**Animatronic frilled dilophosaurus on a rock**

**Who it is for**
- Dinosaur parks, zoos and touring shows that want a moving, life-size figure beside a path.
- Their own fitters look after it, with hand tools and a small welding shop.
- We expect to sell 40 a year. It is a middle-priced product: repeating movement, not film-quality acting.

**What it does**
- Stands on its two legs on an artificial rock, at least 4 m from snout to tail tip.
- Moves body, neck, head, jaw, eyelids, frill, forearms and tail.
- Jaw opens at least 65° and can bite every 2.5 s. Head and tail each swing at least 20° to either side.
- Starts by itself when a visitor comes within 5 m of its front.
- Holds its pose when the power fails.

**Size and transport**
- In motion it stays within 5.5 m length, 2.2 m width and 3.6 m height.
- At most 250 kg with its rock.
- The finished figure goes through a high-cube container door, 2.34 m wide and 2.58 m high, without cutting its skin.

**Site**
- Bolts to concrete with four M16 anchors on 1,600 × 900 mm, our customers' standard pattern.
- Outdoors all year, in rain. It keeps moving in wind up to 20 m/s.
- A fitter may stand on the rock: 1,000 N.

**Power and safety**
- A separate control box, supplied by others, feeds it through one plug-in lead: 24 V, 1,000 W. No mains in the figure.
- Visitors stay behind a barrier. Even so, no driven mechanism may be reachable without a tool.

**Service**
- Every motor can be reached without cutting the skin.
- Wearing parts are standard catalogue items.

# The design

**What the brief loads**

The animal is nose-heavy. I estimate 175 kg for the figure without base and rock, with its centre of mass 0.64 m ahead of the hip axis. That is 175 × 9.81 × 0.64 = 1,100 N m about the hips, and it sets the largest drive and the legs.

Wind is the second case. At 20 m/s I take 250 N on each frill lobe, acting 0.35 m from its hinge: 88 N m a lobe. The third case is a fitter's 1,000 N on the rock.

**Standing on two feet**

The centre of mass lies 170 mm ahead of the front foot's centre, so the figure can't stand free. A prop under the belly would solve that but spoil the animal. I bolt both feet to a welded base inside the rock instead. The base carries the 1,600 × 900 mm anchor pattern and reaches 460 mm ahead of the centre of mass.

Each leg is one bent pipe, 60.3 × 3 mm, in S355. If the rear leg alone carried the figure, its foot would see 1,720 N × 0.985 m = 1,700 N m fore and aft. Over a section modulus of 7,370 mm³ that is 230 MPa, against a yield of 355 MPa.

The torso hangs on two 40 × 40 × 2 mm rails. Alone they would take the 1,100 N m at 155 MPa. A mast and two stays above the hip share the load and stiffen them.

**Cranks instead of actuators**

Linear actuators would need a switch at each end of travel and a reversing driver for every axis. I choose worm gearmotors that always turn one way, each with a crank, a rod and a lever. One turn is one full swing, so the linkage sets the travel and can't overrun. One switch per axis finds home. The self-locking worms hold the pose without power.

The lever ratios give the ranges:
- Body: 32 mm crank on a 350 mm lever, ±5°.
- Neck: 40 on 150 mm, ±15°.
- Head: 30 on 70 mm, ±25°.
- Tail: 46 on 120 mm, ±22°.
- Jaw: 38 on 62 mm, 74° in all.
- Forearms: 25 on 140 mm, 20° in all.

**Torque, axis by axis**

At mid-stroke, the weakest point, a joint gets about motor torque × lever ÷ crank.

- **Body:** 110 × 350/32 = 1,200 N m against 1,100, which is too close. Two 16 N/mm springs, stretched 35 mm at a 212 mm lever, take off 240 N m and leave about 860.
- **Neck:** the masses ahead of it need about 340 N m. Two more springs at an 80 mm lever take off 90. The drive gives about 410.
- **Head:** about 57 N m. Its axis is nearly upright, so tilt, inertia and the stretching skin need about 50.
- **Jaw:** about 14 N m. Allowing 3 kg at 0.3 m, it needs 9.
- **Forearms:** 9.5 × 140/25 = 53 N m. Allowing 6 kg at 0.35 m, they need 20.
- **Tail:** 25 × 120/46 = 65 N m. Side wind on the tip alone takes 0.2 m² × 290 Pa × 0.9 m = 52, and the skin up to 15 more.
- **Eyelids:** one small motor gives about 0.17 N m a lid, for light plastic shells on pins.

Pillow blocks carry the hips, neck, head, arm shaft and tail. They tolerate a welded frame that isn't quite true.

**A frill that flaps**

A folding frill is tempting. To swing 80° on the same 120 mm lever it needs a 77 mm crank, which leaves 25 × 120/77/2 = 19 N m a lobe against a wind of 88. A 16 mm crank gives 15° of flap and about 88 N m. So each lobe is stiff: an 8 mm steel fan with seven 14 mm tubes between two foam skins.

Both lobes share one crank through two flat bushed links. The motor plate stands on a post at the hinges and another behind the crank, because the plate alone would tilt under the links' pull.

**A tail that curls**

One hinge would move the tip 1.475 m × sin 22° = 0.55 m sideways. A second hinge, turned by a crossed tie rod from the torso, brings that to about 0.77 m without another motor.

**Skin, gaiters and hatches**

The body is soft foam, mostly 18 mm thick, under a silicone hide. Carving every figure by hand makes little sense at 40 a year, so the sections are foamed in reusable two-part moulds. They split along the middle of the body, and their surfaces leave that plane with draft. Thirteen hoops of 6 mm rod, on tube spokes and flat ties, carry the trunk, neck and tail skins.

At the neck, head, tail and tail-tip joints a ball end turns in a round seat under a 4 mm wrinkled gaiter. The tail gaiter is moulded with the tail swung, and its inner half has pleats for the other end of the travel.

Six hatches, held by M6 screws, open onto the drives and the lifting lug. The left half of the skull is a cover: hook-and-loop pads close its seam, and three M6 screws hold it to posts on the frame.

**Making the rest**

Frames are sawn box tube and laser-cut plate, welded and painted. Neither needs tooling, and a park's own shop can repair them. Cranks are laser-cut and reamed; all but the eyelids' are then broached for a key. Shafts and the skull cover's posts are turned. The 70 teeth are printed in resin and glued into holes in the gums.

Motors, pillow blocks, rod ends, springs, screws, glass eyes, sensor and socket are bought.

**One lead in, eight out**

The lead from the control box ends at a circular socket on the base. From there a loom climbs behind the right leg pipe to a junction box at the pelvis. One lead runs from the box to each motor, with slack at the pivots. The infrared sensor in the rock has its own lead.

**Assembly, service and shipping**

Base and legs come first, then torso, arm shaft, neck, head, eyes, jaw, frill and tail. The bare frame should run before the skin is glued on.

The foot screws enter from below, so the dressed figure leaves its base whole. Tipped back 10°, it is under 2.5 m high. Taking the tail off instead would mean cutting and resealing its skin.

**Check against the brief**

- Length: met, about 4.6 m with the tail swung and 4.8 m with it straight, within 4 to 5.5.
- Swept width: met, about 1.9 m, set by the frill with the head turned; 2.2 is allowed.
- Height: met, about 3.25 m of 3.6 with the tail at its highest.
- Mass: to be tested. The budget is 195 kg; adding up the pieces gives nearer 223 kg of the 250 allowed, without the rock's hard coat and what step 1 below adds. The first one must be weighed.
- Movements: met, all eight are driven. Jaw, head and tail travel 74°, ±25° and ±22°, where 65°, ±20° and ±20° are asked. A bite takes 2 s at rated speed, under the 2.5 s.
- Visitor detection: met, by a sensor rated for 7 m that sits 1.4 m behind the snout and so must see 6.4 m. Heat shortens its reach: try it in summer, and fit a longer-range one if it falls short.
- Pose without power: met by the worms.
- Container door: met, under 2.5 m high and about 1.8 m wide, for a door of 2.58 by 2.34.
- Anchors: met, four 18 mm holes on 1,600 × 900 mm.
- Wind of 20 m/s: missed at the tail, the head and the jaw, to be tested elsewhere. The frill drive has no reserve. On the tail's thick root a full side wind adds 0.18 m² × 290 Pa × 0.21 m = 11 N m to the tip's 52 and the skin's 15. Through the tie rod the tip adds 0.2 m² × 290 Pa × 0.45 m × 42/65 = 17, in all 95 against 65. The head's sum leaves side wind out: on the skull and the shut jaw it adds 0.21 m² × 290 Pa × 0.7 m = 43 N m, which makes 93 against 57. A headwind in the open mouth adds 0.08 m² × 290 Pa × 0.38 m = 9 N m to the jaw's 9: 18 against 14 (step 1).
- Rain: to be tested. Motors are IP65, and the lower hatches and jaw have drains.
- Fitter on the rock: to be proof-loaded. Reckoned as a plain beam, one bow under the decks taking everything midway between its feet would see 500 N × 0.32 m = 160 N m. The bows are 22 × 3 mm tube: over 753 mm³ that is 212 MPa, a margin of 1.67 on yield, where a person's weight calls for 1.5. A 1.5 mm wall would see 345 MPa and leave 1.03. Still to be reckoned are the 3 mm mesh between bows up to 240 mm apart and the foam beside the two 500 mm decks; where they are too weak, add bows and mesh.
- Power: one lead, 24 V and no mains in the figure met, 1,000 W missed slightly. All eight motors at rated current draw 42.5 A, or 1,020 W, so the programme must not load them all at once. The model's show still moves all eight together at one point, and must be staggered.
- No access without a tool: met at the hatches and the skull cover, which need a key, but not shown under the hips. There the torso skin's 2 mm slit isn't joined in the model, and each hip gaiter is open over 80°. Both must be closed. On its pads alone the cover would pull off by hand and bare the jaw and eyelid cranks, a shortfall even behind a barrier. Seen from the side, each of these cranks has a screw within 70 mm.
- Motors reached without cutting, and catalogue wearing parts: met for the drives. The gaiters and the mouth's fabric lining wear too and are our own parts, which misses the brief (step 2). The tail's gaiter stretches by an estimated 46 per cent, so its life is to be tested.
- Price: not costed. A priced parts list for 40 a year must show a middle price before release.

**Still to be done**

Neither step is in the model that follows, and both hold up its release.
1. Find a stronger gearmotor for head, tail, frill and jaw, sized with side wind on the whole head and tail. It must be geared slower, or it draws more current. The jaw's must still make 24 rpm for its bite.
2. Ask the buyer whether the gaiters and the mouth's lining, shaped to this animal, may be spares of our own.

design.py (build123d, millimetres) builds the pieces and their assembly, and ends with product, the parts list, where each made piece names the folder of its shop programs. Part 1 of 5:

FILE: design.py
"""Animatronic frilled dilophosaurus on a rock: a welded steel skeleton, crank drives and a skinned foam body."""
import math
from bisect import bisect
from collections import namedtuple
from contextlib import contextmanager
from functools import cache
from itertools import accumulate, pairwise

from build123d import *


def polar(r, angle):
    return Vector(r * math.cos(math.radians(angle)), r * math.sin(math.radians(angle)))


def heading(way):
    return math.degrees(math.atan2(way.Y, way.X))


def at(place, *point):
    return (place * Pos(*point)).position


def toward(place, *way):
    return at(place, *way) - place.position


def row_at(rows, place):
    """The section at a place between two rows, counted from the first."""
    k = min(int(place), len(rows) - 2)
    return tuple(a + (b - a) * (place - k) for a, b in zip(rows[k], rows[k + 1]))


def reach(centre, arm, pin, rod_length, near):
    """The angle, nearest to near, of an arm about centre whose end lies a rod's length from pin."""
    d = pin - centre
    turn = math.degrees(math.acos((arm ** 2 + d.length ** 2 - rod_length ** 2) / (2 * arm * d.length)))
    return near + min(((heading(d) + s * turn - near + 180) % 360 - 180 for s in (1, -1)), key=abs)


# ---- Axes. Each link has x forward (the tail: backward), y to the left (the tail: to the right) and z up, from its own pivot.
HIP_AT = (-120, 0, 1620)
RAIL_SLOPE, RAIL_Y, RAIL_Z = 12, 75, 45  # the torso's two rails fall toward the neck
RAILS = Rot(0, RAIL_SLOPE, 0)
NECK_ON_RAILS, SHOULDER_ON_RAILS = (1240, 0, 113.5), (1050, 0, -20.3)
YAW_AT = (384, 0, 109)  # from the neck's pivot
JAW_AT = (460, 0, -50)  # from the head's pivot
FRILL_AT = (350, 85, 26)  # from the head's pivot
TAIL_AT = (-580, 0, 260)  # from the hip
TIP_AT = (450, 0, 100)  # from the tail's pivot
EYE_AT = (258, 92, 116)  # from the jaw's hinge, along the upper lip
SNOUT_UP, JAW_DOWN = 19, 64
FRILL_SWEEP = 1
TAIL_SWUNG = 20
TIE_ANCHOR, TIE_LEVER, TIE_SLANT = 42, 65, 13  # a crossed rod from the torso bends the tail's tip
TIE_PIN = polar(TIE_ANCHOR, TIE_SLANT - 90 - TAIL_SWUNG)
TIE_ROD = round((Vector(TIP_AT[0], 0) + polar(TIE_LEVER + TIE_ANCHOR, TIE_SLANT + 90)).length)
TIP_SWUNG = reach(Vector(TIP_AT[0], 0), TIE_LEVER, TIE_PIN, TIE_ROD, TIE_SLANT + 90) - TIE_SLANT - 90
LEG_Y, ARM_Y = 320, 290
ARM_SPLAY, ARM_LIFT = {1: 30, -1: -11}, {1: 5, -1: 2}  # 1 is the left side, -1 the right

FIGURE = Rot(0, 0, -90)
SIDE = Rot(90, 0, 0)  # stands a plate up: its x forward, its y up, its z to the right
FLIP = Rot(180, 0, 0)
HIP = FIGURE * Pos(HIP_AT)
NECK = HIP * Pos(at(RAILS, NECK_ON_RAILS))
HEAD = NECK * Pos(YAW_AT)
LIP = Pos(JAW_AT) * Rot(0, -SNOUT_UP, 0)
SKULL = HEAD * LIP
JAW_HINGE = HEAD * Pos(JAW_AT) * SIDE
JAW = HEAD * Pos(JAW_AT) * Rot(0, JAW_DOWN, 0)
SHOULDER = HIP * Pos(at(RAILS, SHOULDER_ON_RAILS))
TAIL_STRAIGHT = HIP * Pos(TAIL_AT) * Rot(0, 0, 180)
TAIL = TAIL_STRAIGHT * Rot(0, 0, TAIL_SWUNG)
TIP = TAIL * Pos(TIP_AT) * Rot(0, 0, TIP_SWUNG)
SIDES = {1: "Left", -1: "Right"}
LEG = {s: FIGURE * Pos(0, s * LEG_Y, 0) for s in SIDES}
ARM_ON_SHAFT = {s: Pos(0, s * ARM_Y, 0) * Rot(0, 0, ARM_SPLAY[s]) * Rot(0, -ARM_LIFT[s], 0) for s in SIDES}
LOBE = {s: HEAD * Pos(FRILL_AT[0], s * FRILL_AT[1], FRILL_AT[2]) * Rot(0, 0, s * (90 - FRILL_SWEEP)) for s in SIDES}

# ---- Skin. A row is one section: x and z of its upper (front) edge, x and z of its lower (rear) edge,
# half its width, its fullness (2 is an ellipse) and the depth of the folds that follow it.
SKIN_WALL = 18
# Over each joint the skin goes on as a wrinkled gaiter of thin foam under the same hide. One cuff is glued into a section's round seat,
# the other onto the next section, whose ball end backs it. It stretches by half at most, which takes under 15 N m.
NECK_SEAT, HEAD_SEAT, TAIL_SEAT, TIP_SEAT = 259, 188, 252, 141  # radii, at least 16 over those of the balls
GAITER_T, CUFF, GAITER_FOLDS = 4, 25, (10, 15, 9, 14, 8, 11, 3.5)  # folds: how far it stands off the foam, from the seat to its other cuff
# The tail's gaiter is moulded with the tail swung, so the half inside the bend keeps in pleats the length that the other end of the swing takes.
TAIL_PLEATS, PLEAT_T = (0, 22, 0, 22, 0, 16), 7.5  # what they add to the folds; their wall, measured outward
HIP_GAITER = (40, 280)  # it lines the openings of flank and thigh, and is open underneath (width, arc)
HIP_OPENING, SHOULDER_OPENING, ARMPIT_WALL = 300, 96, 8  # the armpit is a closed pocket, through which only the bone passes
ARM_ROOM = [(36, 12, 12), (30, 12, 14), (14, 20, 10), (12, 40, 8), (12, 40, 8), (12, 30, 8)]  # before, behind and beside the upper arm, for its swing
TORSO_ROWS = [
    (-580, 518, -580, 2, 258, 2, 0), (-440, 546, -440, -140, 284, 2.2, 0), (-280, 554, -280, -320, 296, 2.4, 0),
    (-80, 542, -80, -440, 299, 2.6, 0), (180, 508, 180, -482, 299, 2.6, 0), (270, 492, 270, -482, 301, 2.5, 9),
    (440, 452, 440, -474, 320, 2.3, 7), (680, 365, 680, -462, 322, 2.2, 6), (970, 246, 970, -455, 282, 2.1, 0),
    (1120, 174, 1120, -436, 271, 2, 0), (1236, 118, 1236, -412, 265, 2, 0)]
# In neck, nape, tail and tip, row 2 passes through the pivot and the gaiter's cuff lies between rows 4 and 5.
PIVOT_ROW, CUFF_ROW = 2, 4
NECK_ROWS = [
    (-84, 228, -84, -228, 228, 2, 0), (-43, 239, -43, -239, 239, 2, 0), (0, 243, 0, -243, 243, 2, 0),
    (68, 234, 74, -231, 232, 2, 0), (128, 256, 145, -211, 232, 2, 0), (153, 263, 170, -199, 228, 2, 7), (270, 288, 270, -144, 212, 2, 0),
    (384, 304, 384, -86, 195, 2, 0)]
NAPE_ROWS = [
    (-78, 142, -78, -152, 152, 2, 0), (-42, 158, -42, -166, 166, 2, 0), (0, 171, 0, -171, 171, 2, 0),
    (65, 172, 65, -168, 156, 2, 0), (125, 195, 125, -183, 158, 2, 0), (150, 200, 150, -185, 158, 2, 6), (286, 231, 286, -192, 148, 2.4, 0),
    (302, 234, 302, -193, 147, 2.4, 0), (346, 237, 346, -182, 146, 2.4, 0)]
COLLAR_ROW = (378, 238, 378, -170, 146, 2.4, 0)  # the frill comes out between nape and collar; the skull starts before it, and so comes off past the lobes


def on_skull(x, z):
    """A point given from the head's pivot, as seen along the upper lip."""
    p = at(LIP.inverse(), x, 0, z)
    return p.X, p.Z


SKULL_ROWS = [
    (*on_skull(*COLLAR_ROW[:2]), *on_skull(*COLLAR_ROW[2:4]), *COLLAR_ROW[4:]),
    (35, 292, -30, -85, 141, 2.5, 0), (95, 284, 70, -85, 138, 2.7, 0),
    (185, 268, 178, -85, 132, 2.9, 0), (285, 234, 285, -80, 118, 2.9, 0), (375, 196, 375, -75, 105, 2.6, 0),
    (465, 168, 465, -65, 92, 2.5, 0), (545, 142, 545, -58, 76, 2.5, 0), (605, 112, 605, -52, 66, 2.4, 0),
    (648, 76, 648, -46, 51, 2.3, 0), (670, 42, 670, -32, 31, 2.1, 0), (678, 13, 678, -12, 8, 2, 0)]
# Swellings and hollows: x, z, half length, half height, slope, height.
SKULL_RELIEF = [
    (252, 122, 50, 66, 0, -27), (258, 116, 32, 32, 0, 15),  # orbit, and the lids' mound in it
    (250, 204, 85, 20, -22, 26), (176, 145, 17, 85, 0, 12), (245, 42, 85, 15, 0, 11),  # brow, bar behind the eye, cheek
    (330, 130, 17, 70, 0, 9), (440, 78, 78, 38, 12, -27), (445, 138, 110, 14, -12, 14),  # the hollow before the eye, with its rims
    (122, 120, 27, 76, 0, -22), (40, 135, 24, 130, -12, 13),  # temple and collar
    (566, 104, 22, 11, 0, -20), (570, 124, 36, 11, -15, 13), (475, 12, 230, 14, 0, 7)]  # nostril, its rim, lip
SKULL_PADS, PALATE_PADS = [(190, 243, 14), (400, 156, 17), (600, 45, 0), (*on_skull(410, 215), SNOUT_UP)], [(330, 72), (530, 42)]
TORSO_RELIEF = [(975, -50, 120, 170, 20, 34), (-60, 360, 300, 70, 0, 16), (700, -310, 260, 45, 0, 12)]  # shoulder blade, haunch, flank fold
JAW_ROWS = [  # seen from above: its edges are the lips, its width is its depth
    (0, 132, 0, -132, 156, 3.2, 0), (90, 134, 90, -134, 166, 2.8, 0), (190, 126, 190, -126, 152, 2.5, 0),
    (275, 114, 275, -114, 126, 2.4, 0), (355, 100, 355, -100, 94, 2.5, 0), (450, 83, 450, -83, 84, 2.6, 0),
    (540, 68, 540, -68, 76, 2.6, 0), (605, 55, 605, -55, 62, 2.5, 0), (636, 36, 636, -36, 42, 2.2, 0), (648, 12, 648, -12, 14, 2, 0)]
TONGUE_ROWS = [
    (204, 72, 204, -72, 11, 2.4, 0), (300, 60, 300, -60, 19, 2.4, 0), (420, 44, 420, -44, 30, 2.4, 0),
    (520, 35, 520, -35, 32, 2.3, 0), (575, 25, 575, -25, 30, 2.2, 0), (598, 6, 598, -6, 10, 2, 0)]
PALATE_ROWS = [
    (190, 70, 190, -70, 4, 2, 0), (250, 76, 250, -76, 9, 2, 3), (380, 62, 380, -62, 13, 2, 3),
    (555, 36, 555, -36, 13, 2, 0), (622, 22, 622, -22, 9, 2, 0), (640, 6, 640, -6, 4, 2, 0)]
CREST_ROWS = [
    (-14, 132, -14, 100, 5, 2, 0), (-2, 162, 0, 55, 12, 3, 0), (25, 176, 40, -5, 17, 3.5, 8), (70, 181, 95, -20, 18, 3.5, 8),
    (165, 166, 180, -25, 18, 3.5, 8), (255, 139, 260, -25, 17, 3.5, 8), (330, 128, 325, -25, 16, 3.5, 8),
    (382, 106, 372, -25, 15, 3.5, 0), (405, 72, 398, -10, 11, 3, 0), (411, 46, 408, 22, 5, 2, 0)]
CREST_AT, CREST_LEAN = (540, 45, 233), 40  # from the head's pivot
CREST_SEAT, CREST_FOOT = (10, 420, 16), 2  # the ledge on the skull to which it is glued (from, to, half width)
TAIL_ROWS = [
    (-91, 218, -91, -218, 218, 2, 0), (-53, 230, -53, -230, 230, 2, 0), (0, 236, 0, -236, 236, 2, 0),
    (90, 218, 96, -216, 215, 2, 0), (176, 212, 212, -191, 197, 2, 0), (200, 208, 240, -180, 190, 2, 4), (295, 206, 385, -108, 162, 2, 0),
    (381, 230, 519, -30, 147, 2, 0)]
TIP_ROWS = [
    (-105, 68, -3, -125, 109, 2, 0), (-84, 94, 31, -121, 121, 2, 0), (-59, 110, 59, -110, 125, 2, 0),
    (-12, 140, 122, -62, 116, 2, 0), (36, 208, 205, 15, 114, 2, 0), (50, 228, 228, 45, 111, 2, 0),
    (200, 440, 370, 325, 86, 2, 0), (335, 660, 465, 560, 68, 2, 0),
    (480, 840, 575, 745, 56, 2, 0), (630, 960, 692, 870, 46, 2, 0), (790, 1030, 825, 960, 35, 2, 0),
    (940, 1072, 955, 1026, 23, 2, 0), (1010, 1084, 1016, 1058, 13, 2, 0), (1024, 1078, 1026, 1070, 4, 2, 0)]
# The left half of the skull comes off for service: hook-and-loop pads close its seam, and screws hold it to posts. All other sections are glued and have hatches,
# which lap a ledge all round and are screwed to tabs on the hoops, so that no crank is reached without a key
Hatch = namedtuple("Hatch", "section start end level tabs flats")  # level of its rim; tabs: hoop and way; on which flats of the hoop, from the middle
HATCHES = {"Belly hatch": Hatch("torso", 60, 430, -400, {"Loin hoop": -1, "Belly hoop": -1}, (-1, 1)),
           "Chest hatch": Hatch("torso", 690, 1110, -375, {"Rib hoop": 1, "Chest hoop": -1}, (-1, 1)),
           "Back hatch": Hatch("torso", -415, -130, 470, {"Stern hoop": 1, "Rump hoop": 1}, (0,)),
           "Lifting hatch": Hatch("torso", 432, 688, 315, {"Belly hoop": 1, "Rib hoop": -1}, (-1, 1)),
           "Throat hatch": Hatch("neck", 172, 303, -86, {"Throat hoop": -1}, (-1, 1)),
           "Nape hatch": Hatch("nape", 166, 296, -118, {"Collar hoop": -1}, (-1, 1))}
HATCH_LAP, HATCH_PLAY, DRAIN_D, TAB_REACH, HATCH_WASHER = 12, 0.3, 8, 50, (6.4, 10, 14, 30, 2)  # washer: bore, sleeve, its length, flange, its thickness
HOOK_PAD = (50, 12.7, 4)
# The posts of the skull's cover: length, and where they stand on the skull plate or the snout tube, seen along the upper lip.
COVER_POST_D, COVER_POST_TAP = 12, 12
COVER_POSTS = {"Skull post": (106, [(130, -6, 75), (112, -6, 202)]), "Snout post": (40, [(440, 10, 105)])}
# Legs: height, front, back, thickness outside and inside of the bone's plane, folds.
LEG_ROWS = {
    -1: [(2000, -170, -230, 4, 10, 0), (1945, -30, -380, 42, 28, 0), (1800, 60, -480, 108, 18, 0), (1620, 80, -520, 146, 16, 0),
         (1430, 30, -510, 156, 22, 0), (1280, -10, -470, 146, 62, 0), (1150, -30, -450, 122, 112, 4), (1040, -80, -490, 132, 122, 0),
         (910, -195, -530, 108, 108, 0), (790, -310, -560, 84, 82, 0), (720, -340, -595, 96, 92, 0), (620, -375, -585, 82, 82, 9),
         (500, -380, -580, 82, 82, 9), (410, -355, -585, 102, 102, 0), (320, -330, -595, 126, 126, 0)],
    1: [(2000, -120, -180, 4, 10, 0), (1945, 30, -330, 42, 28, 0), (1800, 150, -410, 108, 18, 0), (1620, 230, -390, 146, 16, 0),
        (1430, 330, -290, 156, 14, 0), (1280, 425, -135, 146, 46, 0), (1150, 480, 25, 122, 102, 4), (1030, 460, 90, 120, 112, 0),
        (890, 420, 140, 100, 96, 0), (770, 380, 170, 76, 76, 0), (700, 385, 165, 80, 80, 0), (630, 400, 205, 72, 72, 9),
        (530, 430, 235, 72, 72, 9), (450, 465, 240, 90, 90, 0), (370, 490, 232, 112, 112, 0)]}
# Three ridges across each thigh, the hollow of the knee and the groove beside the shin's scutes.
LEG_RELIEF = {-1: [(-90, 1670, 190, 36, -24, 15), (-110, 1550, 200, 36, -22, 16), (-130, 1435, 190, 34, -20, 14), (-310, 1160, 70, 70, 0, -6), (-415, 520, 16, 130, 0, -9)],
              1: [(40, 1670, 190, 36, -24, 15), (100, 1550, 200, 36, -22, 16), (170, 1435, 190, 34, -20, 14), (170, 1160, 70, 70, 0, -6), (385, 550, 16, 110, 18, -9)]}
SLIT = 2  # by which a skin is wrapped round the pelvis
FOOT_AT = {-1: (-465, 0, 320), 1: (350, 0, 370)}
FOOT_TURN, TOE_SPREAD, TOE_ROOT = {-1: -18, 1: 10}, 28, 92
DEWCLAW_AT = {-1: (-480, 62, 775), 1: (245, -52, 680)}
TOE_ROWS = [
    (0, 22, 0, -22, 124, 2.6, 5), (70, 39, 70, -39, 94, 2.5, 6), (140, 50, 140, -50, 82, 2.4, 6),
    (195, 50, 195, -50, 82, 2.4, 0), (222, 36, 222, -36, 70, 2.6, 0)]
ARM_ROWS = [
    (15, 125, -15, 125, 8, 2, 0), (62, 95, -62, 95, 42, 2, 0), (92, 10, -92, 20, 66, 2, 0), (66, -100, -92, -80, 64, 2, 5),
    (22, -210, -108, -190, 57, 2, 5), (-2, -272, -118, -280, 50, 2, 0), (4, -286, -112, -362, 56, 2, 0),
    (40, -306, -20, -418, 56, 2, 0), (140, -362, 100, -448, 46, 2, 0), (235, -410, 202, -476, 38, 2, 5),
    (300, -436, 256, -504, 52, 2.3, 4), (352, -488, 316, -524, 62, 3.5, 0)]
PALM_AT, PALM_DROOP, FINGER_PITCH, FINGER_SPREAD = (334, 0, -506), 45, 40, 22
FINGER_ROWS = [
    (-12, 18, -12, -18, 18, 2, 0), (12, 19, 12, -18, 18, 2, 4), (75, 24, 68, -22, 22, 2, 4),
    (135, 6, 118, -38, 23, 2, 0), (165, -8, 141, -50, 24, 2, 0)]
FINGER_END, FINGER_CURL = (153, 0, -29), 30
# Claws, horns and teeth: length, half height and half width at the root, and how far the point curves over.
HAND_CLAW, FOOT_CLAW, BROW_HORN, NOSE_HORN = (82, 23, 21, 24), (110, 29, 26, 26), (78, 14, 11, 10), (52, 44, 11, 30)
TEETH = {"Long tooth": (52, 8, 6.5, 7), "Middle tooth": (38, 7, 6, 5), "Short tooth": (26, 6, 5, 3)}
PEG_D, PEG_L = 6, 7
GUM_T, GUM_RIM = 8, 10
UPPER_ARCH = [(310, 100), (375, 91), (465, 79), (545, 64), (605, 53), (643, 38), (660, 11)]
LOWER_ARCH = [(345, 80), (450, 63), (540, 49), (600, 36), (624, 11)]
UPPER_TEETH, LOWER_TEETH = "SSSMMMMSSLSLMLSMLMML", "SSSSMSMMSMMSMMS"  # from the back: short, middle, long
FAN_SLOT = (326, 358, -22, 74)  # under the frill's root (from, to, bottom, top)
POUCH_R, POUCH_Y, POUCH_GAP = 120, 90, 3  # the throat, round which the jaw turns
GULLET_FROM, GULLET_TO = 178, 196  # along the upper and the lower lip
WEB_Y, WEB_REACH, WEB_WAIST, WEB_T = 103, 280, 190, 2
WEB_TAB = (30, 235, 15)  # glued to the lip tube and into a slit in the lower lip (from, to, depth)
EYE_R, LID_R, LID_T, LID_OPEN, LID_ARC = 21, 24.2, 2, 42, 105
# The frill's outline from its hinge, the same for both lobes: out along the lobe, and up.
FRILL_RIM = [(278, 772), (356, 690), (440, 592), (538, 498), (606, 392), (690, 302), (750, 222), (762, 95), (766, 0),
             (768, -104), (760, -222), (744, -318), (678, -384), (614, -455), (558, -510), (494, -576), (464, -640),
             (415, -722), (372, -754), (245, -756), (125, -758), (46, -748)]
FRILL_TOP, FRILL_BOTTOM = [(-22, 226), (34, 362), (112, 500), (166, 680), (214, 764)], [(22, -560), (-6, -350), (16, -256)]
FRILL_NOTCH = [(42, -184), (64, -118), (72, -40), (72, 50), (54, 130), (20, 192)]
FRILL_TEETH, FRILL_TOOTH, FRILL_PLEATS = 34, 26, 22
# From the gathered root to the rim: share of the way, half the thickness on a pleat and between two. The outer band has rows of staggered scales.
FRILL_SCALES = [(0.6 + 0.035 * k, *((13, 9), (9, 13))[k % 2]) for k in range(9)]
FRILL_PROFILE = [(0, 0, 0), (0.03, 22, 22), (0.13, 22, 13), (0.3, 16, 9), (0.5, 13, 9), *FRILL_SCALES, (0.92, 7, 7), (1, 0, 0)]
# The rock's contours from the ground up, twelve points each: forward, left, height.
ROCK_CONTOURS = [
    [(-790, 0, 0), (-780, -470, 0), (-560, -630, 0), (30, -620, 0), (620, -585, 0), (1030, -555, 0), (1300, -290, 0), (1460, 150, 0), (1445, 560, 0), (1150, 730, 0), (300, 740, 0), (-740, 600, 0)],
    [(-765, 0, 130), (-750, -440, 140), (-520, -595, 140), (10, -570, 130), (590, -510, 150), (990, -455, 150), (1215, -240, 160), (1330, 130, 150), (1290, 480, 150), (1060, 670, 150), (300, 700, 150), (-690, 550, 130)],
    [(-715, 0, 250), (-715, -410, 270), (-460, -600, 265), (-20, -520, 265), (520, -390, 290), (930, -330, 280), (1130, -170, 285), (1220, 110, 280), (1170, 400, 275), (980, 620, 290), (300, 650, 290), (-590, 470, 250)],
    [(-630, -30, 320), (-655, -390, 320), (-400, -555, 320), (-40, -450, 320), (380, -210, 335), (800, -176, 320), (1026, -72, 316), (1092, 110, 312), (1044, 340, 316), (920, 570, 345), (300, 600, 350), (-450, 380, 320)],
    [(-250, 0, 320), (-240, -60, 320), (-150, -110, 320), (0, -120, 320), (380, -160, 385), (797, -168, 382), (1019, -66, 368), (1084, 110, 358), (1034, 335, 362), (880, 540, 370), (300, 560, 370), (-200, 330, 345)],
    [(0, 100, 385), (20, 40, 392), (80, 0, 400), (180, -20, 404), (420, -50, 422), (720, -60, 432), (860, 0, 428), (900, 100, 412), (850, 160, 370), (700, 170, 370), (300, 190, 370), (60, 190, 370)]]
ROCK_WALL, ROCK_ROOF, ROCK_ROUGH, ROCK_RIB, ROCK_BOSS = 15, 18, 20, 40, (60, 25)
# A plugged well over each ground anchor lets a socket spanner in (height of its seat, the way downhill)
WELLS, WELL_D, WELL_BOSS, ROCK_PLUG = [(232, -125), (160, 166), (82, -64), (287, 24)], 56, (104, 18), (78, 45, 43, 5)  # plug: diameter, height, slope, lead-in
PLUG_TIGHT = 2
FERN_FRONDS, FERN_L, FERN_STEM = 12, 180, 12
FERNS = [(96, -469, 268, -95, 25), (76, -123, 330, -110, 10), (590, -291, 295, -60, 25), (1077, -370, 145, -38, 48),
         (1227, 205, 244, -8, 55), (1081, 418, 291, 20, 20), (1202, 574, 127, 35, 48)]  # place, bearing, lean
SENSOR_AT = (1234, 3, 215)

# ---- The skeleton and its drives
Tube = namedtuple("Tube", "section length bevels holes", defaults=((0, 0), ()))  # along x; holes: x, axis, diameter, walls
Plate = namedtuple("Plate", "t outline holes taps reamed windows", defaults=((), (), (), ()))  # corners x, y[, radius]; holes x, y, diameter
Lever = namedtuple("Lever", "hub length tip")  # an outline round two circles
Bent = namedtuple("Bent", "d wall points radii holes", defaults=((),))  # holes: along the first straight, diameter
Shaft = namedtuple("Shaft", "steps cross", defaults=((),))  # from its middle: diameter, to where; cross holes: where, diameter
Block = namedtuple("Block", "bore high long wide pitch slot foot hub body ring short rim grams")
Motor = namedtuple("Motor", "box deep worm can long shaft key pcd screws screw plate crank_z crank_t pin spacer")
RodEnd = namedtuple("RodEnd", "wide eye head ball long thread neck flats hexagon nut nut_flats grams")
Drive = namedtuple("Drive", "plane motor rocker angle crank turn centre rod lie range")

BASE_BOX, LIGHT_BOX, FOOT_BOX = (40, 60, 2.5), (40, 60, 2), (40, 60, 3)  # wide, high, wall
PELVIS_BOX, FRAME_BOX, STAY_BOX, BRACE_BOX = (80, 40, 3), (40, 40, 2), (30, 30, 2), (25, 25, 1.5)
HALF_BOX, HALF_STAY = FRAME_BOX[0] / 2, STAY_BOX[0] / 2
PITCH = {3: 0.5, 5: 0.8, 6: 1, 8: 1.25, 10: 1.5, 12: 1.75, 14: 2}
CLEARANCE = {3: 3.4, 6: 6.6, 8: 9, 10: 10.5, 12: 13.5}
KEYWAY_DEPTH = {4: 1.8, 5: 2.3, 8: 3.3}  # DIN 6885, in the hub
WASHER_M10 = (10.5, 20, 2)  # ISO 7089
WELD_PLAY, LEAD_IN = 0.2, 1
# Insert bearing units to JIS B 1559 and rod ends to ISO 12240-4, series K.
BLOCKS = {"UCP204": Block(20, 33.3, 127, 38, 95, (18, 13), 14, 32, 26, 31, 12.7, 28.2, (588, 72)),
          "UCP205": Block(25, 36.5, 140, 38, 105, (18, 13), 15, 34.5, 27, 34.1, 14.3, 33.7, (715, 86)),
          "UCP206": Block(30, 42.9, 165, 48, 121, (21, 17), 17, 41, 31, 38.1, 15.9, 39.7, (1160, 140))}
GRUB_IN, GRUB_ANGLES = 5, (30, 150)  # two grub screws hold each inner ring
ROD_ENDS = {8: RodEnd(12, 9, 22, 15.88, 36, 16, 12.5, 14, 5, 4, 13, (33, 10)), 12: RodEnd(16, 12, 30, 22.23, 50, 22, 17.5, 19, 6.5, 6, 18, (81, 26))}
ROD_SHORT = {8: 48, 12: 64}  # a stud is so much shorter than its rod between centres
LARGE = Motor(120, 82, 50, 80, 220, 25, 8, 85, 4, 8, 8, 18, 20, 12, 4)
MEDIUM = Motor(80, 42, 30, 60, 155, 14, 5, 56, 3, 6, 6, 14, 12, 8, 3)
SMALL = Motor(80, 42, 30, 60, 155, 12, 4, 56, 3, 6, 6, 14, 12, 8, 3)
PLUG_D, PLUG_L, LID_PLUG, LOOM_D = 18, 26, (-58, 0, -31), 16


def crank_drive(plane, motor, rocker, middle, posed, crank, rod_length, hand, lie):
    """A crank and rocker in a plane whose z = 0 is the gearbox's face. middle: the rocker at mid-stroke; posed: how far from there it stands;
    hand: the side on which the motor lies; lie: the way in which its can points."""
    swing = math.degrees(math.asin(crank / rocker))
    centre = polar(math.sqrt(rocker ** 2 - crank ** 2), middle) + polar(rod_length, middle + 90 * hand)
    turn = reach(centre, crank, polar(rocker, middle + posed), rod_length, middle)
    return Drive(plane, motor, rocker, middle + posed, crank, turn, centre, rod_length, lie, [-int(swing) - posed, int(swing) - posed])


BODY_DRIVE = crank_drive(HIP * SIDE * Pos(0, 0, 17), LARGE, 350, -14, 0, 32, 200, -1, 190)
NECK_DRIVE = crank_drive(NECK * SIDE * Pos(0, 0, -6), LARGE, 150, 90, 0, 40, 470, 1, 160)
ARM_DRIVE = crank_drive(SHOULDER * SIDE * Pos(0, 0, HALF_BOX - RAIL_Y), SMALL, 140, -100 - RAIL_SLOPE, 10, 25, 220, -1, 170)
HEAD_DRIVE = crank_drive(HEAD * Pos(0, 0, 27) * FLIP, MEDIUM, 70, -90, 0, 30, 245, -1, 122)
JAW_DRIVE = crank_drive(JAW_HINGE * Pos(0, 0, 6), SMALL, 62, 0, -37, 38, 170, 1, 180)
TAIL_DRIVE = crank_drive(TAIL_STRAIGHT * Pos(0, 0, 27), MEDIUM, 120, 90, TAIL_SWUNG, 46, 270, 1, -110)
# The stiff lobes flap; they don't fold. A wind of 20 m/s puts 250 N and 88 N m on each: the drive is rated for that, and the steel bears three times as much.
FRILL_LEVER, FRILL_CRANK, FRILL_ROD, FRILL_SET, FRILL_WIND = 120, 16, 150, 8, 250
LINK_T, LINK_BUSH, SHOULDER_SCREW = 6, (14, 7, 20, 1), (18, 9, 10, 16)  # bush as BUSH; ISO 7379, 12 mm: head, its height, thread, its length
CRANK_SHOULDER, LEVER_SHOULDER = 16, 12
FRILL_PIN = Vector(0, -FRILL_AT[1]) + polar(FRILL_LEVER, 90 + FRILL_SET)
HINGE_GAP, LUG_T, SLEEVE_D, PIN_D, BUSH, END_FLOAT = 100, 6, 28, 12, (18, 12, 24, 3), 0.5  # bush: outside, length, flange, its thickness
BUSH_TIGHT = 0.04  # s7 in an H7 bore that is reamed after welding; once pressed in, both bushes are sized in line to 12 H7
SLEEVE_L = HINGE_GAP - 2 * (BUSH[3] + END_FLOAT)
FRILL_DRIVE = Drive(HEAD * Pos(FRILL_AT[0], 0, FRILL_AT[2] + HINGE_GAP / 2 + LUG_T) * FLIP, MEDIUM._replace(pin=SHOULDER_SCREW[2]), FRILL_LEVER, 90 + FRILL_SET, FRILL_CRANK, 180,
                    Vector(FRILL_PIN.X - math.sqrt(FRILL_ROD ** 2 - FRILL_PIN.Y ** 2) + FRILL_CRANK, 0), FRILL_ROD, 180, [0, 15])
ROCKER_T, HEAVY_ROCKER_T, PAD_T = 8, 12, 12
PIN_HEAD, PIN_PLAY, PIN_FLOAT, PIN_END, CLIP_GROOVE, CLIP = (18, 3), 0.08, 0.8, 6, 1.15, (9, 18.5, 1.1)  # DIN 6799 clip: groove, outside, thickness


def motor_holes(drive):
    m = drive.motor
    screws = [drive.centre + polar(m.pcd / 2, drive.lie + (k + 0.5) * 360 / m.screws) for k in range(m.screws)]
    return [(drive.centre.X, drive.centre.Y, 2 * m.shaft + 0.4), *((p.X, p.Y, CLEARANCE[m.screw]) for p in screws)]


def round_motor(drive, *corners):
    return [(drive.centre.X + x, drive.centre.Y + y, 20) for x, y in corners]


def rectangle(x0, x1, y0, y1, r=0):
    return [(x0, y0, r), (x1, y0, r), (x1, y1, r), (x0, y1, r)]


def on_rails(drive, along, up):
    p = at(drive.plane.inverse() * HIP * RAILS, along, 0, up)
    return p.X, p.Y


def crank_plate(drive):
    m = drive.motor
    return Plate(m.crank_t, Lever(m.shaft / 2 + 10, drive.crank, 1.5 * m.pin), taps=[(drive.crank, 0, m.pin)], reamed=[(0, 0, m.shaft)])


def rocker_plate(length, seat):
    return Plate(ROCKER_T, Lever(seat / 2 + 8.5, length, 12), [(0, 0, seat + WELD_PLAY)], [(length, 0, 8)])


# Base and legs
BASE_X, ANCHORS, FOOT_HALF, FOOT_T, FOOT_BOLTS, VENT_D = -620, (1600, 900), 62, 12, 42, 28  # anchors: M16
ANCHOR_AT = [(BASE_X + x, y * ANCHORS[1] / 2) for x in (0, ANCHORS[0]) for y in (-1, 1)]
# The loom runs in the right leg's foam, behind the pipe, and through a hole under the heel that passes its socket: it stays with the figure.
LOOM_HOLE, LOOM_WAY = 64, Bent(22, 0, [(-541, 0, 300), (-541, 0, 690), (-195, 0, 1305), (-195, 0, 1545)], 55)
BASE_RAIL = Tube(BASE_BOX, ANCHORS[0] - BASE_BOX[0])
BASE_END = Tube(LIGHT_BOX, ANCHORS[1] - 70)
BASE_TIE = Tube(LIGHT_BOX, 2 * LEG_Y - BASE_BOX[0])
DRAIN = (8, "Z", 6, 1)
FOOT_POSTS = {s: Tube(FOOT_BOX, FOOT_AT[s][2] - FOOT_T - BASE_BOX[1], holes=[DRAIN]) for s in SIDES}
BRACE_SLOPE = 60
FOOT_BRACE = Tube(BRACE_BOX, 300, (BRACE_SLOPE - 90, BRACE_SLOPE))  # from the tie to the top of the left post, against a side wind
ANCHOR_TAB = Plate(6, [(-30, -35), (30, -35), (30, 28, 15), (-30, 28, 15)], [(0, 0, 18)])
FOOT_SCREWS = [(x * FOOT_BOLTS, y * FOOT_BOLTS) for x in (-1, 1) for y in (-1, 1)]
# The feet are screwed on from below, so the figure comes off its base with its skin whole; tipped back by 10 degrees it is then under 2.5 m high.
FOOT_SEAT = Plate(FOOT_T, rectangle(-FOOT_HALF, FOOT_HALF, -FOOT_HALF, FOOT_HALF, 20), [(0, 0, VENT_D), *((*p, CLEARANCE[12]) for p in FOOT_SCREWS)])
FOOT_PLATE = Plate(FOOT_T, FOOT_SEAT.outline, [(0, 0, VENT_D)], [(*p, 12) for p in FOOT_SCREWS])
# The rock's roof lies on two decks of welded mesh, which lie on bows of tube, and bears a fitter. A deck: its top's middle, and where its bows lie.
MESH, MESH_PITCH, MESH_WIRE, MESH_HIGH, BOW_D = 500, 50, 3, 5.6, 22
DECKS = {"Rear bow": ((-85, 10, 298), (-240, 0, 240)), "Front bow": ((675, 180, 346), (-235, -25, 185))}
REAR_BOW_Z, FRONT_BOW_Z = (top[2] - MESH_HIGH - BOW_D / 2 for top, _ in DECKS.values())
BOWS = {name: Bent(BOW_D, 3, [(0, y, z) for y, z in ((-LEG_Y, BASE_BOX[1]), *bends, (LEG_Y, BASE_BOX[1]))], 50)
        for name, bends in (("Rear bow", [(-LEG_Y, REAR_BOW_Z), (LEG_Y, REAR_BOW_Z)]),
                            ("Front bow", [(-LEG_Y, 170), (-60, FRONT_BOW_Z), (500, FRONT_BOW_Z), (LEG_Y, 135)]))}
SOCKET_D, SOCKET_Z = 48, 45
SOCKET_PLATE = Plate(3, [(-45, 0), (45, 0), (45, 88, 15), (-45, 88, 15)], [(0, SOCKET_Z, SOCKET_D + 0.5)])
PELVIS_Z = -BLOCKS["UCP206"].high - 15 - PELVIS_BOX[1] / 2  # the beam's middle, from the hip
PELVIS_BEAM = Tube(PELVIS_BOX, 2 * LEG_Y + 80)
END_HALF_WIDE, END_HALF_HIGH = ((side - PELVIS_BOX[2]) / 2 for side in PELVIS_BOX[:2])
PELVIS_END_PLATE = Plate(3, rectangle(-END_HALF_WIDE, END_HALF_WIDE, -END_HALF_HIGH, END_HALF_HIGH, 3), [(0, -12, 6)])
LEG_CAP = Plate(8, rectangle(-45, 45, -37, 37, 6), [(0, 0, VENT_D)])  # it leads the pipe's load into the beam's side walls
LEG_TOP = (HIP_AT[0], 0, HIP_AT[2] + PELVIS_Z - PELVIS_BOX[1] / 2 - LEG_CAP.t)
LEG_PIPES = {s: Bent(60.3, 3, [(FOOT_AT[s][0], 0, FOOT_AT[s][2] + FOOT_T), *bends, LEG_TOP], 180)
             for s, bends in ((-1, [(FOOT_AT[-1][0], 0, 720), (HIP_AT[0], 0, 1330)]), (1, [(FOOT_AT[1][0], 0, 540), (200, 0, 1070), (HIP_AT[0], 0, 1325)]))}
HIP_BLOCK_Y = 130
HIP_PAD = Plate(15, rectangle(-84, 84, -25, 25, 6), taps=[(s * BLOCKS["UCP206"].pitch / 2, 0, 14) for s in SIDES], windows=[rectangle(-28, 28, -12, 12, 8)])
# One pair of springs relieves the neck, one the body. Each runs from a grooved bar to an eyebolt in a square anchor bar; lengths inside the hooks.
# Each is stretched by 14 to 56 mm over a stroke: 900 N at most, which is 610 MPa in its hooks.
SPRING_D, SPRING_WIRE, SPRING_FREE, SPRING_FITTED, SPRING_SPAN, SPRING_ARM, SPRING_Y, SPRING_SEAT = 45, 7, 270, 305, 340, 80, 80, 16
EYEBOLT, ANCHOR_BAR = (10, 90, 32, 8), (20, 2 * SPRING_Y + 28)  # thread, length, outside of the eye, its round section; the bar's side and length


def anchor_window(centre, angle):
    return [tuple(centre + polar((ANCHOR_BAR[0] + WELD_PLAY) / math.sqrt(2), angle + k))[:2] for k in range(45, 360, 90)]


HIP_SPRING_ON_RAILS, HIP_SPRING_SLANT = (-240, -8), -72
HIP_SPRING_HIGH = Vector(HIP_SPRING_ON_RAILS).rotate(Axis.Z, -RAIL_SLOPE)
HIP_SPRING_LOW = HIP_SPRING_HIGH + polar(SPRING_SPAN, HIP_SPRING_SLANT)
JUNCTION, JUNCTION_AT, GLAND_PITCH, GLAND_ROWS = (200, 120, 75), (120, -197), 38, (22, 54)
JUNCTION_EARS = [(s * 60, -JUNCTION[1] / 2 - 9) for s in SIDES]
PELVIS_PLATE = Plate(LARGE.plate, [(-56, PELVIS_Z + 34, 10), (-56, PELVIS_Z - 36, 10), (-25, -240, 20), (HIP_SPRING_LOW.X - 24, HIP_SPRING_LOW.Y + 20, 15),
                                   (HIP_SPRING_LOW.X - 24, HIP_SPRING_LOW.Y - 23, 15), (0, -298, 20), (150, -278, 20), *round_motor(BODY_DRIVE, (-44, -58), (58, -58), (58, 58)), (56, PELVIS_Z + 34, 10)],
                     motor_holes(BODY_DRIVE),
                     [(JUNCTION_AT[0] + x, JUNCTION_AT[1] + y, 6) for x, y in JUNCTION_EARS],
                     windows=[rectangle(-40.2, 40.2, PELVIS_Z - 20.2, PELVIS_Z + 20.2, 4), [(15, -140, 10), (48, -236, 10), (215, -245, 10), (100, -140, 10)],
                              anchor_window(HIP_SPRING_LOW, HIP_SPRING_SLANT)])

# Torso
RAIL_FROM, CROSS_MEMBERS = -560, (-540, 0, 740, 930, 1150)
TORSO_RAIL = Tube(FRAME_BOX, 1880)
CROSS_MEMBER = Tube(FRAME_BOX, 2 * (RAIL_Y - HALF_BOX))
RAIL_TOP, RAIL_UNDER = RAIL_Z + HALF_BOX, RAIL_Z - HALF_BOX
MAST, STAY_Z, FRONT_STAY_SLOPE, REAR_STAY_SLOPE = Tube(STAY_BOX, 320), 359, 24, 4
FRONT_STAY = Tube(STAY_BOX, (CROSS_MEMBERS[2] - HALF_BOX - HALF_STAY) / math.cos(math.radians(FRONT_STAY_SLOPE)), (-FRONT_STAY_SLOPE,) * 2)
LIFTING_AT = (640, -HALF_STAY, 210)  # over the figure's centre of mass; the lug laps the front stay, and takes a shackle through the lifting hatch
LIFTING_LUG = Plate(6, [(-15, -248), (15, -270), (26, 26, 22), (-26, 26, 22)], [(0, 0, 20)])
POST_OFF, YAW_SPAN = BLOCKS["UCP204"].high + PAD_T + HALF_BOX, 85  # an upright shaft to its post; half the span of its bearings
TAIL_SHAFT_Z, HEAD_SHAFT_Z = 45, -14
TAIL_POST_X = TAIL_AT[0] + POST_OFF
TAIL_POST_Z = RAIL_TOP / math.cos(math.radians(RAIL_SLOPE)) - TAIL_POST_X * math.tan(math.radians(RAIL_SLOPE))
TAIL_POST = Tube(FRAME_BOX, 245, (RAIL_SLOPE, 0))
REAR_STAY_AT = (TAIL_POST_X + HALF_BOX, 0, 395)
REAR_STAY = Tube(STAY_BOX, (-HALF_STAY - at(RAILS.inverse(), REAR_STAY_AT).X) / math.cos(math.radians(RAIL_SLOPE - REAR_STAY_SLOPE)), (-REAR_STAY_SLOPE, RAIL_SLOPE - REAR_STAY_SLOPE))
HIP_SHAFT = Shaft([(35, HIP_BLOCK_Y - BLOCKS["UCP206"].short), (29.98, 156)])
NECK_SHAFT = Shaft([(30, RAIL_Y - BLOCKS["UCP205"].short), (24.98, 98)])
YAW_SHAFT = Shaft([(25, YAW_SPAN - BLOCKS["UCP204"].short), (19.98, 106)])
ARM_FROM, ARM_BOLTS = 110, (126, 150)
ARM_SHAFT = Shaft([(25, RAIL_Y - BLOCKS["UCP204"].short), (19.98, ARM_FROM - 8), (18.7, 165)], [(s * y, 6.2) for s in SIDES for y in ARM_BOLTS])
HIP_CHEEK = Plate(8, [(-30, -34, 20), (30, -34, 20), (62, RAIL_UNDER, 8), (62, RAIL_TOP - 8, 4), (-62, RAIL_TOP - 8, 4), (-62, RAIL_UNDER, 8)], [(0, 0, 35 + WELD_PLAY)])
PAD_PITCH = 100
BEARING_PAD = Plate(PAD_T, rectangle(-70, 70, -17, 17, 5), taps=[(s * PAD_PITCH / 2, 0, 10) for s in SIDES], windows=[rectangle(-24, 24, -7, 7, 6)])
SPRING_BAR_D = 22
SPRING_LUG = Plate(8, [(-20, -22, 16), (20, -22, 16), (28, 62, 4), (-28, 62, 4)], [(0, 0, SPRING_BAR_D + WELD_PLAY)])
SPRING_BAR = Shaft([(SPRING_BAR_D, SPRING_Y - 4), (SPRING_SEAT, SPRING_Y + 4), (SPRING_BAR_D, SPRING_Y + 10)])
SPRING_FRONT = polar(SPRING_ARM, NECK_DRIVE.angle)
NECK_SPRING_SLANT = -1  # the anchor bar lies under the neck's rod
SPRING_REAR = SPRING_FRONT - polar(SPRING_SPAN, NECK_SPRING_SLANT)
NECK_MOTOR_PLATE = Plate(LARGE.plate, [on_rails(NECK_DRIVE, 724, RAIL_TOP), on_rails(NECK_DRIVE, 946, RAIL_TOP), (SPRING_REAR.X + 28, SPRING_REAR.Y + 20, 15),
                                       *round_motor(NECK_DRIVE, (50, 58), (-58, 58), (-58, -45))], motor_holes(NECK_DRIVE), windows=[anchor_window(SPRING_REAR, NECK_SPRING_SLANT)])
ARM_MOTOR_PLATE = Plate(SMALL.plate, [on_rails(ARM_DRIVE, 885, RAIL_TOP - 8), on_rails(ARM_DRIVE, 785, RAIL_TOP - 8), *round_motor(ARM_DRIVE, (-52, -42), (38, -42))], motor_holes(ARM_DRIVE))
TAIL_MOTOR_PLATE = Plate(MEDIUM.plate, [(-POST_OFF - HALF_BOX, -17), (-POST_OFF - HALF_BOX, HALF_BOX), (-POST_OFF + 12, HALF_BOX), (-POST_OFF + 12, 50, 10),
                                       *round_motor(TAIL_DRIVE, (30, 42), (-42, 42), (-42, -42))], motor_holes(TAIL_DRIVE))
TIE_HOME = polar(TIE_ANCHOR, TIE_SLANT - 90)
TIE_LUG = Plate(ROCKER_T, [(-POST_OFF - 16, -HALF_BOX), (-POST_OFF - 16, -54, 8), (TIE_HOME.X + 13, -54, 12), (TIE_HOME.X + 13, -28, 12), (-35, -28), (-POST_OFF + 16, -HALF_BOX)],
                taps=[(TIE_HOME.X, TIE_HOME.Y, 8)])
BODY_ROCKER = Plate(HEAVY_ROCKER_T, [(-16, -19, 12), (16, -19, 12), (42, 68, 4), (-42, 68, 4)], taps=[(0, 0, 12)])
ARM_ROCKER = rocker_plate(ARM_DRIVE.rocker, 25)
ARM_PATH = [(0, 0, 0), (-56, 0, -335), (255, 0, -456)]
ARM_BONES = {s: Bent(22, 1.5, [(0, s * ARM_FROM, 0), *(tuple(at(ARM_ON_SHAFT[s], p)) for p in ARM_PATH)], 50, [(y - ARM_FROM, 6.2) for y in ARM_BOLTS]) for s in SIDES}

# Neck
NECK_RISE, NECK_BEAM_BACK, NECK_POST_X, NECK_POST_Z = 11, 35, YAW_AT[0] - POST_OFF, -10
NECK_BEAM = Tube(BASE_BOX, NECK_BEAM_BACK + (NECK_POST_X - HALF_BOX) / math.cos(math.radians(NECK_RISE)), (0, NECK_RISE), [(NECK_BEAM_BACK, "Y", 30 + WELD_PLAY, 2)])
NECK_POST = Tube(FRAME_BOX, 210)
NECK_ROCKER = Plate(HEAVY_ROCKER_T, Lever(30, NECK_DRIVE.rocker, 19), [(0, 0, 30 + WELD_PLAY), (SPRING_ARM, 0, SPRING_BAR_D + WELD_PLAY)], [(NECK_DRIVE.rocker, 0, 12)])
NECK_LUG = Plate(ROCKER_T, Lever(26, SPRING_ARM, 19), NECK_ROCKER.holes)  # opposite the rocker: the spring bar lies in both
HEAD_MOTOR_PLATE = Plate(MEDIUM.plate, [(-POST_OFF - HALF_BOX, 17), *round_motor(HEAD_DRIVE, (0, 60), (-42, 35), (-42, -42), (30, -42)),
                                       (-POST_OFF + 12, -42, 8), (-POST_OFF + 12, -HALF_BOX), (-POST_OFF - HALF_BOX, -HALF_BOX)], motor_holes(HEAD_DRIVE))
HEAD_ROCKER = rocker_plate(HEAD_DRIVE.rocker, 25)

# Head, jaw, eyes and frill
BEAM_BACK, BEAM_NOSE, HINGE_POST_OFF = 26, 50, 55
HEAD_BEAM = Tube(FRAME_BOX, BEAM_BACK + JAW_AT[0] + BEAM_NOSE, holes=[(BEAM_BACK, "Z", 25 + WELD_PLAY, 2), (BEAM_BACK + JAW_AT[0], "Y", SLEEVE_D + WELD_PLAY, 2)])
HINGE_POST = Tube(STAY_BOX, HINGE_GAP)
FRILL_PIVOTS = [(0, s * FRILL_AT[1], PIN_D + 0.2) for s in SIDES]
FRILL_ENDS = [(-18, -103, 16), (20, -103, 16), (74, -22, 6), (74, 22, 6), (20, 103, 16), (-18, 103, 16)]
ACCESS_D = 20  # the two levers cross, so each screw and its key pass through the other lever and the plates
FRILL_ACCESS = [(FRILL_PIN.X, s * FRILL_PIN.Y, ACCESS_D) for s in SIDES]
FRILL_YOKE = Plate(LUG_T, [*FRILL_ENDS, (-32, 40, 15), (-32, -40, 15)], FRILL_ACCESS, reamed=FRILL_PIVOTS)
MOTOR_POST, MOTOR_POST_OFF = Tube(BRACE_BOX, HINGE_GAP + LUG_T), 50
FRILL_MOTOR_EDGE = [(-20, 44), (-MOTOR_POST_OFF - 18, 22)]
FRILL_MOTOR_PLATE = Plate(LUG_T, [*FRILL_ENDS, (-36, 30, 15), *round_motor(FRILL_DRIVE, *FRILL_MOTOR_EDGE, *((x, -y) for x, y in FRILL_MOTOR_EDGE[::-1])), (-36, -30, 15)],
                          [*motor_holes(FRILL_DRIVE), *FRILL_ACCESS], reamed=FRILL_PIVOTS)
OTHER_PIN = Vector(FRILL_PIN.X, FRILL_AT[1] - FRILL_PIN.Y).rotate(Axis.Z, -FRILL_DRIVE.angle)
FRILL_ROCKER = Plate(ROCKER_T, [(-23, -23, 22), (FRILL_LEVER + 15, -15, 14), (FRILL_LEVER + 15, 15, 14), (OTHER_PIN.X, 31, 30), (-23, 23, 22)],
                     [(0, 0, SLEEVE_D + WELD_PLAY), (OTHER_PIN.X, OTHER_PIN.Y, ACCESS_D)], [(FRILL_LEVER, 0, SHOULDER_SCREW[2])])
FRILL_LINK = Plate(LINK_T, Lever(13, FRILL_ROD, 13), [], reamed=[(x, 0, LINK_BUSH[0]) for x in (0, FRILL_ROD)])
RIB_D, RIB_WALL, RIB_L, RIB_FROM, FAN_X, FAN_R, RIB_ANGLES = 14, 1.5, 500, 85, 90, 120, (-78, -52, -26, 0, 26, 52, 78)
RIB_SLOTS = [at(Pos(FAN_X, 0) * Rot(0, 0, a), r, s * (RIB_D + WELD_PLAY) / 2) for a in RIB_ANGLES for r, s in ((FAN_R, -1), (RIB_FROM, -1), (RIB_FROM, 1), (FAN_R, 1))]
FRILL_FAN = Plate(8, [(SLEEVE_D / 2, -46), (FAN_X - 6, -46, 8), (FAN_X - 6, -FAN_R, 4), *((p.X, p.Y) for p in RIB_SLOTS), (FAN_X - 6, FAN_R, 4), (FAN_X - 6, 46, 8), (SLEEVE_D / 2, 46)])
EYE_BRACKET_X, EYE_PIN_D, LID_CRANK, LID_LEVER, LID_LINK, LID_SET, LID_Z, LID_LEVER_T = 172, 5, 11, 15, 92.5, 168, 8, 6
EYE_PLANE = SKULL * Plane((EYE_BRACKET_X, 0, EYE_AT[2]), x_dir=(0, 1, 0), z_dir=(1, 0, 0)).location
LID_ANGLES = {s: reach(Vector(s * EYE_AT[1], 0), LID_LEVER, polar(LID_CRANK, LID_SET), LID_LINK, s * 90) for s in SIDES}
LID_DRIVE = Drive(EYE_PLANE, None, LID_LEVER, LID_ANGLES[1], LID_CRANK, LID_SET, Vector(), LID_LINK, 180, [0, 90])
LID_NUT = (5.5, 2.4)  # ISO 4032 M3, in a pocket of the lid's lever
HOME_ARM, HOME_ANGLE, MAGNET, HOME_GAP, HOME_SWITCH = 14, 195, (4, 2), 1.5, (5, 25)  # a magnet on the left lid closes a reed switch when the eyes are open
HOME_AT = Vector(EYE_AT[1], 0) + polar(HOME_ARM, HOME_ANGLE)
LID_MOTOR_SCREWS = [(x, y) for x in (-25, 8) for y in (-9, 9)]
EYE_BRACKET = Plate(4, [(-101, -10, 8), (-45, -17), (-17, -17, 4), (-17, -50, 4), (13, -50, 4), (13, -17, 4), (45, -17), (101, -10, 8),
                        (101, 10, 8), (45, 17), (13, 17, 4), (13, 50, 4), (-17, 50, 4), (-17, 17, 4), (-45, 17), (-101, 10, 8)],
                    [*((-x, y, CLEARANCE[3]) for x, y in LID_MOTOR_SCREWS), *((s * EYE_AT[1], 0, EYE_PIN_D + 0.1) for s in SIDES)],
                    [(HOME_AT.X, HOME_AT.Y, HOME_SWITCH[0])], windows=[rectangle(-5.5, 16, -5.5, 5.5, 5)])
EYE_PIN_L = EYE_AT[0] - EYE_BRACKET_X + 6
LID_CRANK_PLATE = Plate(LID_LEVER_T, Lever(9, LID_CRANK, 5), taps=[(LID_CRANK, 0, 3)], reamed=[(0, 0, 6)])
LINK_EDGE = [(-5, 5, 4.5), (4, 5, 5), (7, 3, 5), (LID_LINK - 7, 3, 5), (LID_LINK - 4, 5, 5), (LID_LINK + 5, 5, 4.5)]  # waisted to clear the lid's hub
LID_LINK_PLATE = Plate(2.5, [*((x, -y, r) for x, y, r in LINK_EDGE), *LINK_EDGE[::-1]], [(0, 0, 4.25), (LID_LINK, 0, 4.25)])
SKULL_EDGE = [tuple(Vector(EYE_BRACKET_X - back, EYE_AT[2] + z).rotate(Axis.Z, SNOUT_UP))[:2] for back, z in ((0, -103), (0, -19), (28, -19), (28, 19), (0, 19), (0, 84), (50, 100))]
SKULL_PLATE = Plate(SMALL.plate, [(-32, HALF_BOX), (BEAM_NOSE, HALF_BOX), *SKULL_EDGE, *round_motor(JAW_DRIVE, (-44, 44))], motor_holes(JAW_DRIVE),
                    windows=[[(2, 48, 8), (50, 48, 8), (92, 70, 8), (76, 118, 8), (16, 118, 8)]])
SNOUT_TUBE = Bent(16, 1.5, [(125, 2, 24), (700, 2, 24), (125, 2, 204)], 32)  # both ends lie on the skull plate
LIP_TUBE = Bent(16, 1.5, [(x, s * (WEB_Y - 8), 8) for x, s in ((WEB_TAB[0], 1), (WEB_TAB[1] + 32, 1), (WEB_TAB[1] + 32, -1), (WEB_TAB[0], -1))], 32)  # it carries the cheek webs
JAW_PIN, JAW_ARM, JAW_LOOP_Z = polar(JAW_DRIVE.rocker, JAW_DRIVE.angle + JAW_DOWN), 150, -14
JAW_CHEEK = Plate(ROCKER_T, [(-20, -20, 18), (JAW_ARM, -24), (JAW_ARM, -3), (95, -3, 20), (JAW_PIN.X + 8, JAW_PIN.Y + 19, 12), (-20, 16, 16)],
                  taps=[(JAW_PIN.X, JAW_PIN.Y, 8)], reamed=[(0, 0, PIN_D + 0.2)])
JAW_LOOP = Bent(16, 1.5, [(JAW_ARM + 0.25, 54, JAW_LOOP_Z), (1050, 0, JAW_LOOP_Z), (JAW_ARM + 0.25, -54, JAW_LOOP_Z)], 32)

# Tail
TAIL_BEAM_Z = 15
TAIL_BEAM = Tube(FRAME_BOX, BEAM_BACK + TIP_AT[0] - 30, holes=[(BEAM_BACK, "Z", 25 + WELD_PLAY, 2)])
TAIL_ROCKER = rocker_plate(TAIL_DRIVE.rocker, 25)
TAIL_LUG = Plate(LUG_T, [(-75, -18, 4), (18, -18, 16), (18, 18, 16), (-75, 18, 4)], reamed=[(0, 0, PIN_D + 0.2)])
TIP_HINGE_Z = TAIL_BEAM_Z + HALF_BOX + LUG_T + HINGE_GAP / 2 - TIP_AT[2]
TIP_ROCKER = rocker_plate(TIE_LEVER, SLEEVE_D)
SPINE_FROM, SPINE_RISE = (62, 22), 60
SPINE = Pos(*SPINE_FROM) * Rot(0, 0, SPINE_RISE)
TAIL_SPINE = Bent(20, 2, [(SPINE_FROM[0], 0, SPINE_FROM[1]), (at(SPINE, 790, 0).X, 0, at(SPINE, 790, 0).Y), (645, 0, 910), (830, 0, 1003)], 200)

TIP_GUSSET = Plate(6, [(SLEEVE_D / 2, 34), (SLEEVE_D / 2, -40), (55, -40, 15),
                       *(tuple(at(SPINE, x, y))[:2] for x, y in ((60, -24), (60, -10.1), (0, -10.1), (0, 10.1), (60, 10.1), (60, 24)))])

STRAP, RAIL_STRAPS, HEAD_STRAP = (4.8, 1.3, 8.6), (480, 780, 965), 110  # cable ties: wide, thick, room for the leads; where they sit

# The cage under the foam: closed hoops, each on two spokes of tube, tied to the hoop before it by stringers.
# A hoop: where it lies among its section's rows; the face that its spokes are welded to (slope, height, above or below);
# its stringers, by their angle from the top. The throat hoop hangs on stringers alone, since the nape turns inside it.
Hoop = namedtuple("Hoop", "rows place face stringers", defaults=((),))
HOOP_D, HOOP_FLATS, SPOKE_D, SPOKE_WALL, STRINGER_BAR = 6, 24, 12, 1.2, (3, 10)
SPOKES, STRINGERS = {"Short spoke": 180, "Spoke": 245}, {"Short stringer": 150, "Stringer": 275, "Long stringer": 470}
UNDER_RAILS, UNDER_NECK = (RAIL_SLOPE, RAIL_UNDER, -1), (-NECK_RISE, -BASE_BOX[1] / 2, -1)
UNDER_HEAD, UNDER_TAIL = (0, JAW_AT[2] - HALF_BOX, -1), (0, TAIL_BEAM_Z - HALF_BOX, -1)
HOOPS = {"Stern hoop": Hoop(TORSO_ROWS, 1.25, UNDER_RAILS), "Rump hoop": Hoop(TORSO_ROWS, 2, UNDER_RAILS, (45, 90)),
         "Loin hoop": Hoop(TORSO_ROWS, 4, UNDER_RAILS, (45,)), "Belly hoop": Hoop(TORSO_ROWS, 6, UNDER_RAILS, (15, 60, 120)),
         "Rib hoop": Hoop(TORSO_ROWS, 7, UNDER_RAILS, (45, 120)), "Shoulder hoop": Hoop(TORSO_ROWS, 7.73, UNDER_RAILS, (15, 45)),
         "Chest hoop": Hoop(TORSO_ROWS, 9, (RAIL_SLOPE, RAIL_TOP, 1), (15, 60)),
         "Neck hoop": Hoop(NECK_ROWS, 5, UNDER_NECK), "Throat hoop": Hoop(NECK_ROWS, 6.2, None, (75, 135)),
         "Nape hoop": Hoop(NAPE_ROWS, 5.2, UNDER_HEAD), "Collar hoop": Hoop(NAPE_ROWS, 6, UNDER_HEAD, (30, 90)),
         "Root hoop": Hoop(TAIL_ROWS, 3.5, UNDER_TAIL), "Tail hoop": Hoop(TAIL_ROWS, 5.4, UNDER_TAIL, (30, 120))}
TORSO_HOOPS = [name for name, band in HOOPS.items() if band.rows is TORSO_ROWS]
HATCH_TAB = Plate(HOOP_D, [(HOOP_D / 2, -7), (TAB_REACH + 8, -7, 6), (TAB_REACH + 8, 7, 6), (HOOP_D / 2, 7)], taps=[(TAB_REACH, 0, 6)])


# ======================================================================== sculpted bodies
BOTTOM = (Align.CENTER, Align.CENTER, Align.MIN)
TOP = (Align.CENTER, Align.CENTER, Align.MAX)


def stations(rows, step, pitch):
    """Sections on curves through the rows that never overshoot them, each with its distance along the body and its fold."""
    gaps = [max(math.dist(a[:2], b[:2]), math.dist(a[2:4], b[2:4]), abs(a[4] - b[4])) for a, b in pairwise(rows)]
    rates = [[(v - u) / h for u, v in zip(a[:6], b[:6])] for (a, b), h in zip(pairwise(rows), gaps)]
    slopes = [rates[0], *([2 * p * q / (p + q) if p * q > 0 else 0 for p, q in zip(a, b)] for a, b in pairwise(rates)), rates[-1]]
    out = []
    for k, h in enumerate(gaps):
        count = 2 * max(round(h / pitch), 1) if rows[k][6] else max(round(h / step), 1)
        for i in range(count):
            t = i / count
            row = [(1 + 2 * t) * (1 - t) ** 2 * a + t * (1 - t) ** 2 * h * p + t * t * (3 - 2 * t) * b + t * t * (t - 1) * h * q
                   for a, b, p, q in zip(rows[k], rows[k + 1], slopes[k], slopes[k + 1])]
            out.append((sum(gaps[:k]) + t * h, row, rows[k][6] * (i % 2)))
    return [*out, (sum(gaps), rows[-1], 0)]


def on_section(row, angle, inset=0, relief=()):
    """The point of a row at an angle from its upper edge, inset from the surface."""
    a, b, full = Vector(row[0], 0, row[1]), Vector(row[2], 0, row[3]), row[5]
    c, s = math.cos(math.radians(angle)), round(math.sin(math.radians(angle)), 12)
    r = (abs(c) ** full + abs(s) ** full) ** (-1 / full)
    p, y = (a + b) / 2 + (a - b).normalized() * (((a - b).length / 2 - inset) * c * r), (row[4] - inset) * s * r
    for x, z, long, high, slope, height in relief:
        d = Vector(p.X - x, p.Z - z).rotate(Axis.Z, -slope)
        y += height * math.exp(-math.hypot(d.X / long, d.Y / high) ** 3) * min(1, 2 * s * r)
    return Vector(p.X, y, p.Z)


def spans(points, marks, square=False):
    """The cubic spans of a smooth curve through points; square: it leaves the XZ plane at right angles."""
    near = [(max(k - 1, 0), min(k + 1, len(points) - 1)) for k in range(len(points))]
    ways = [(points[j] - points[i]) / (marks[j] - marks[i]) for i, j in near]
    if square:
        ways[0], ways[-1] = (Vector(w.X / 5, w.Y, w.Z / 5) for w in (ways[0], ways[-1]))  # the fifth leaves draft
    thirds = [(b - a) / 3 for a, b in pairwise(marks)]
    return [[points[k], points[k] + ways[k] * h, points[k + 1] - ways[k + 1] * h, points[k + 1]] for k, h in enumerate(thirds)]


def closed(faces):
    solid = Solid(Shell(faces))
    return solid if solid.volume > 0 else Solid(solid.wrapped.Reversed())


def skinned(sections, marks, sides):
    """A smooth solid lofted through sections that start and end on the XZ plane, on one side of it or on both."""
    faces, rims = [], []
    for side in sides:
        curves = [spans([Vector(p.X, side * p.Y, p.Z) for p in s], range(len(s)), True) for s in sections]
        strips = [[spans([c[j][k] for c in curves], marks) for k in range(4)] for j in range(len(curves[0]))]
        faces += [Face.make_bezier_surface(list(patch)) for strip in strips for patch in zip(*strip)]
        rims.append([[Edge.make_bezier(*span) for span in curve] for curve in (curves[0], curves[-1], strips[0][0], strips[-1][3])])
    if len(sides) == 2:
        return closed(faces + [Face(Wire(rims[0][k] + rims[1][k])) for k in (0, 1)])
    (first, last, upper, lower), chords = rims[0], [Edge.make_line(s[0], s[-1]) for s in (sections[0], sections[-1])]
    return closed(faces + [Face(Wire(edges)) for edges in (first + chords[:1], last + chords[1:], upper + chords + lower)])
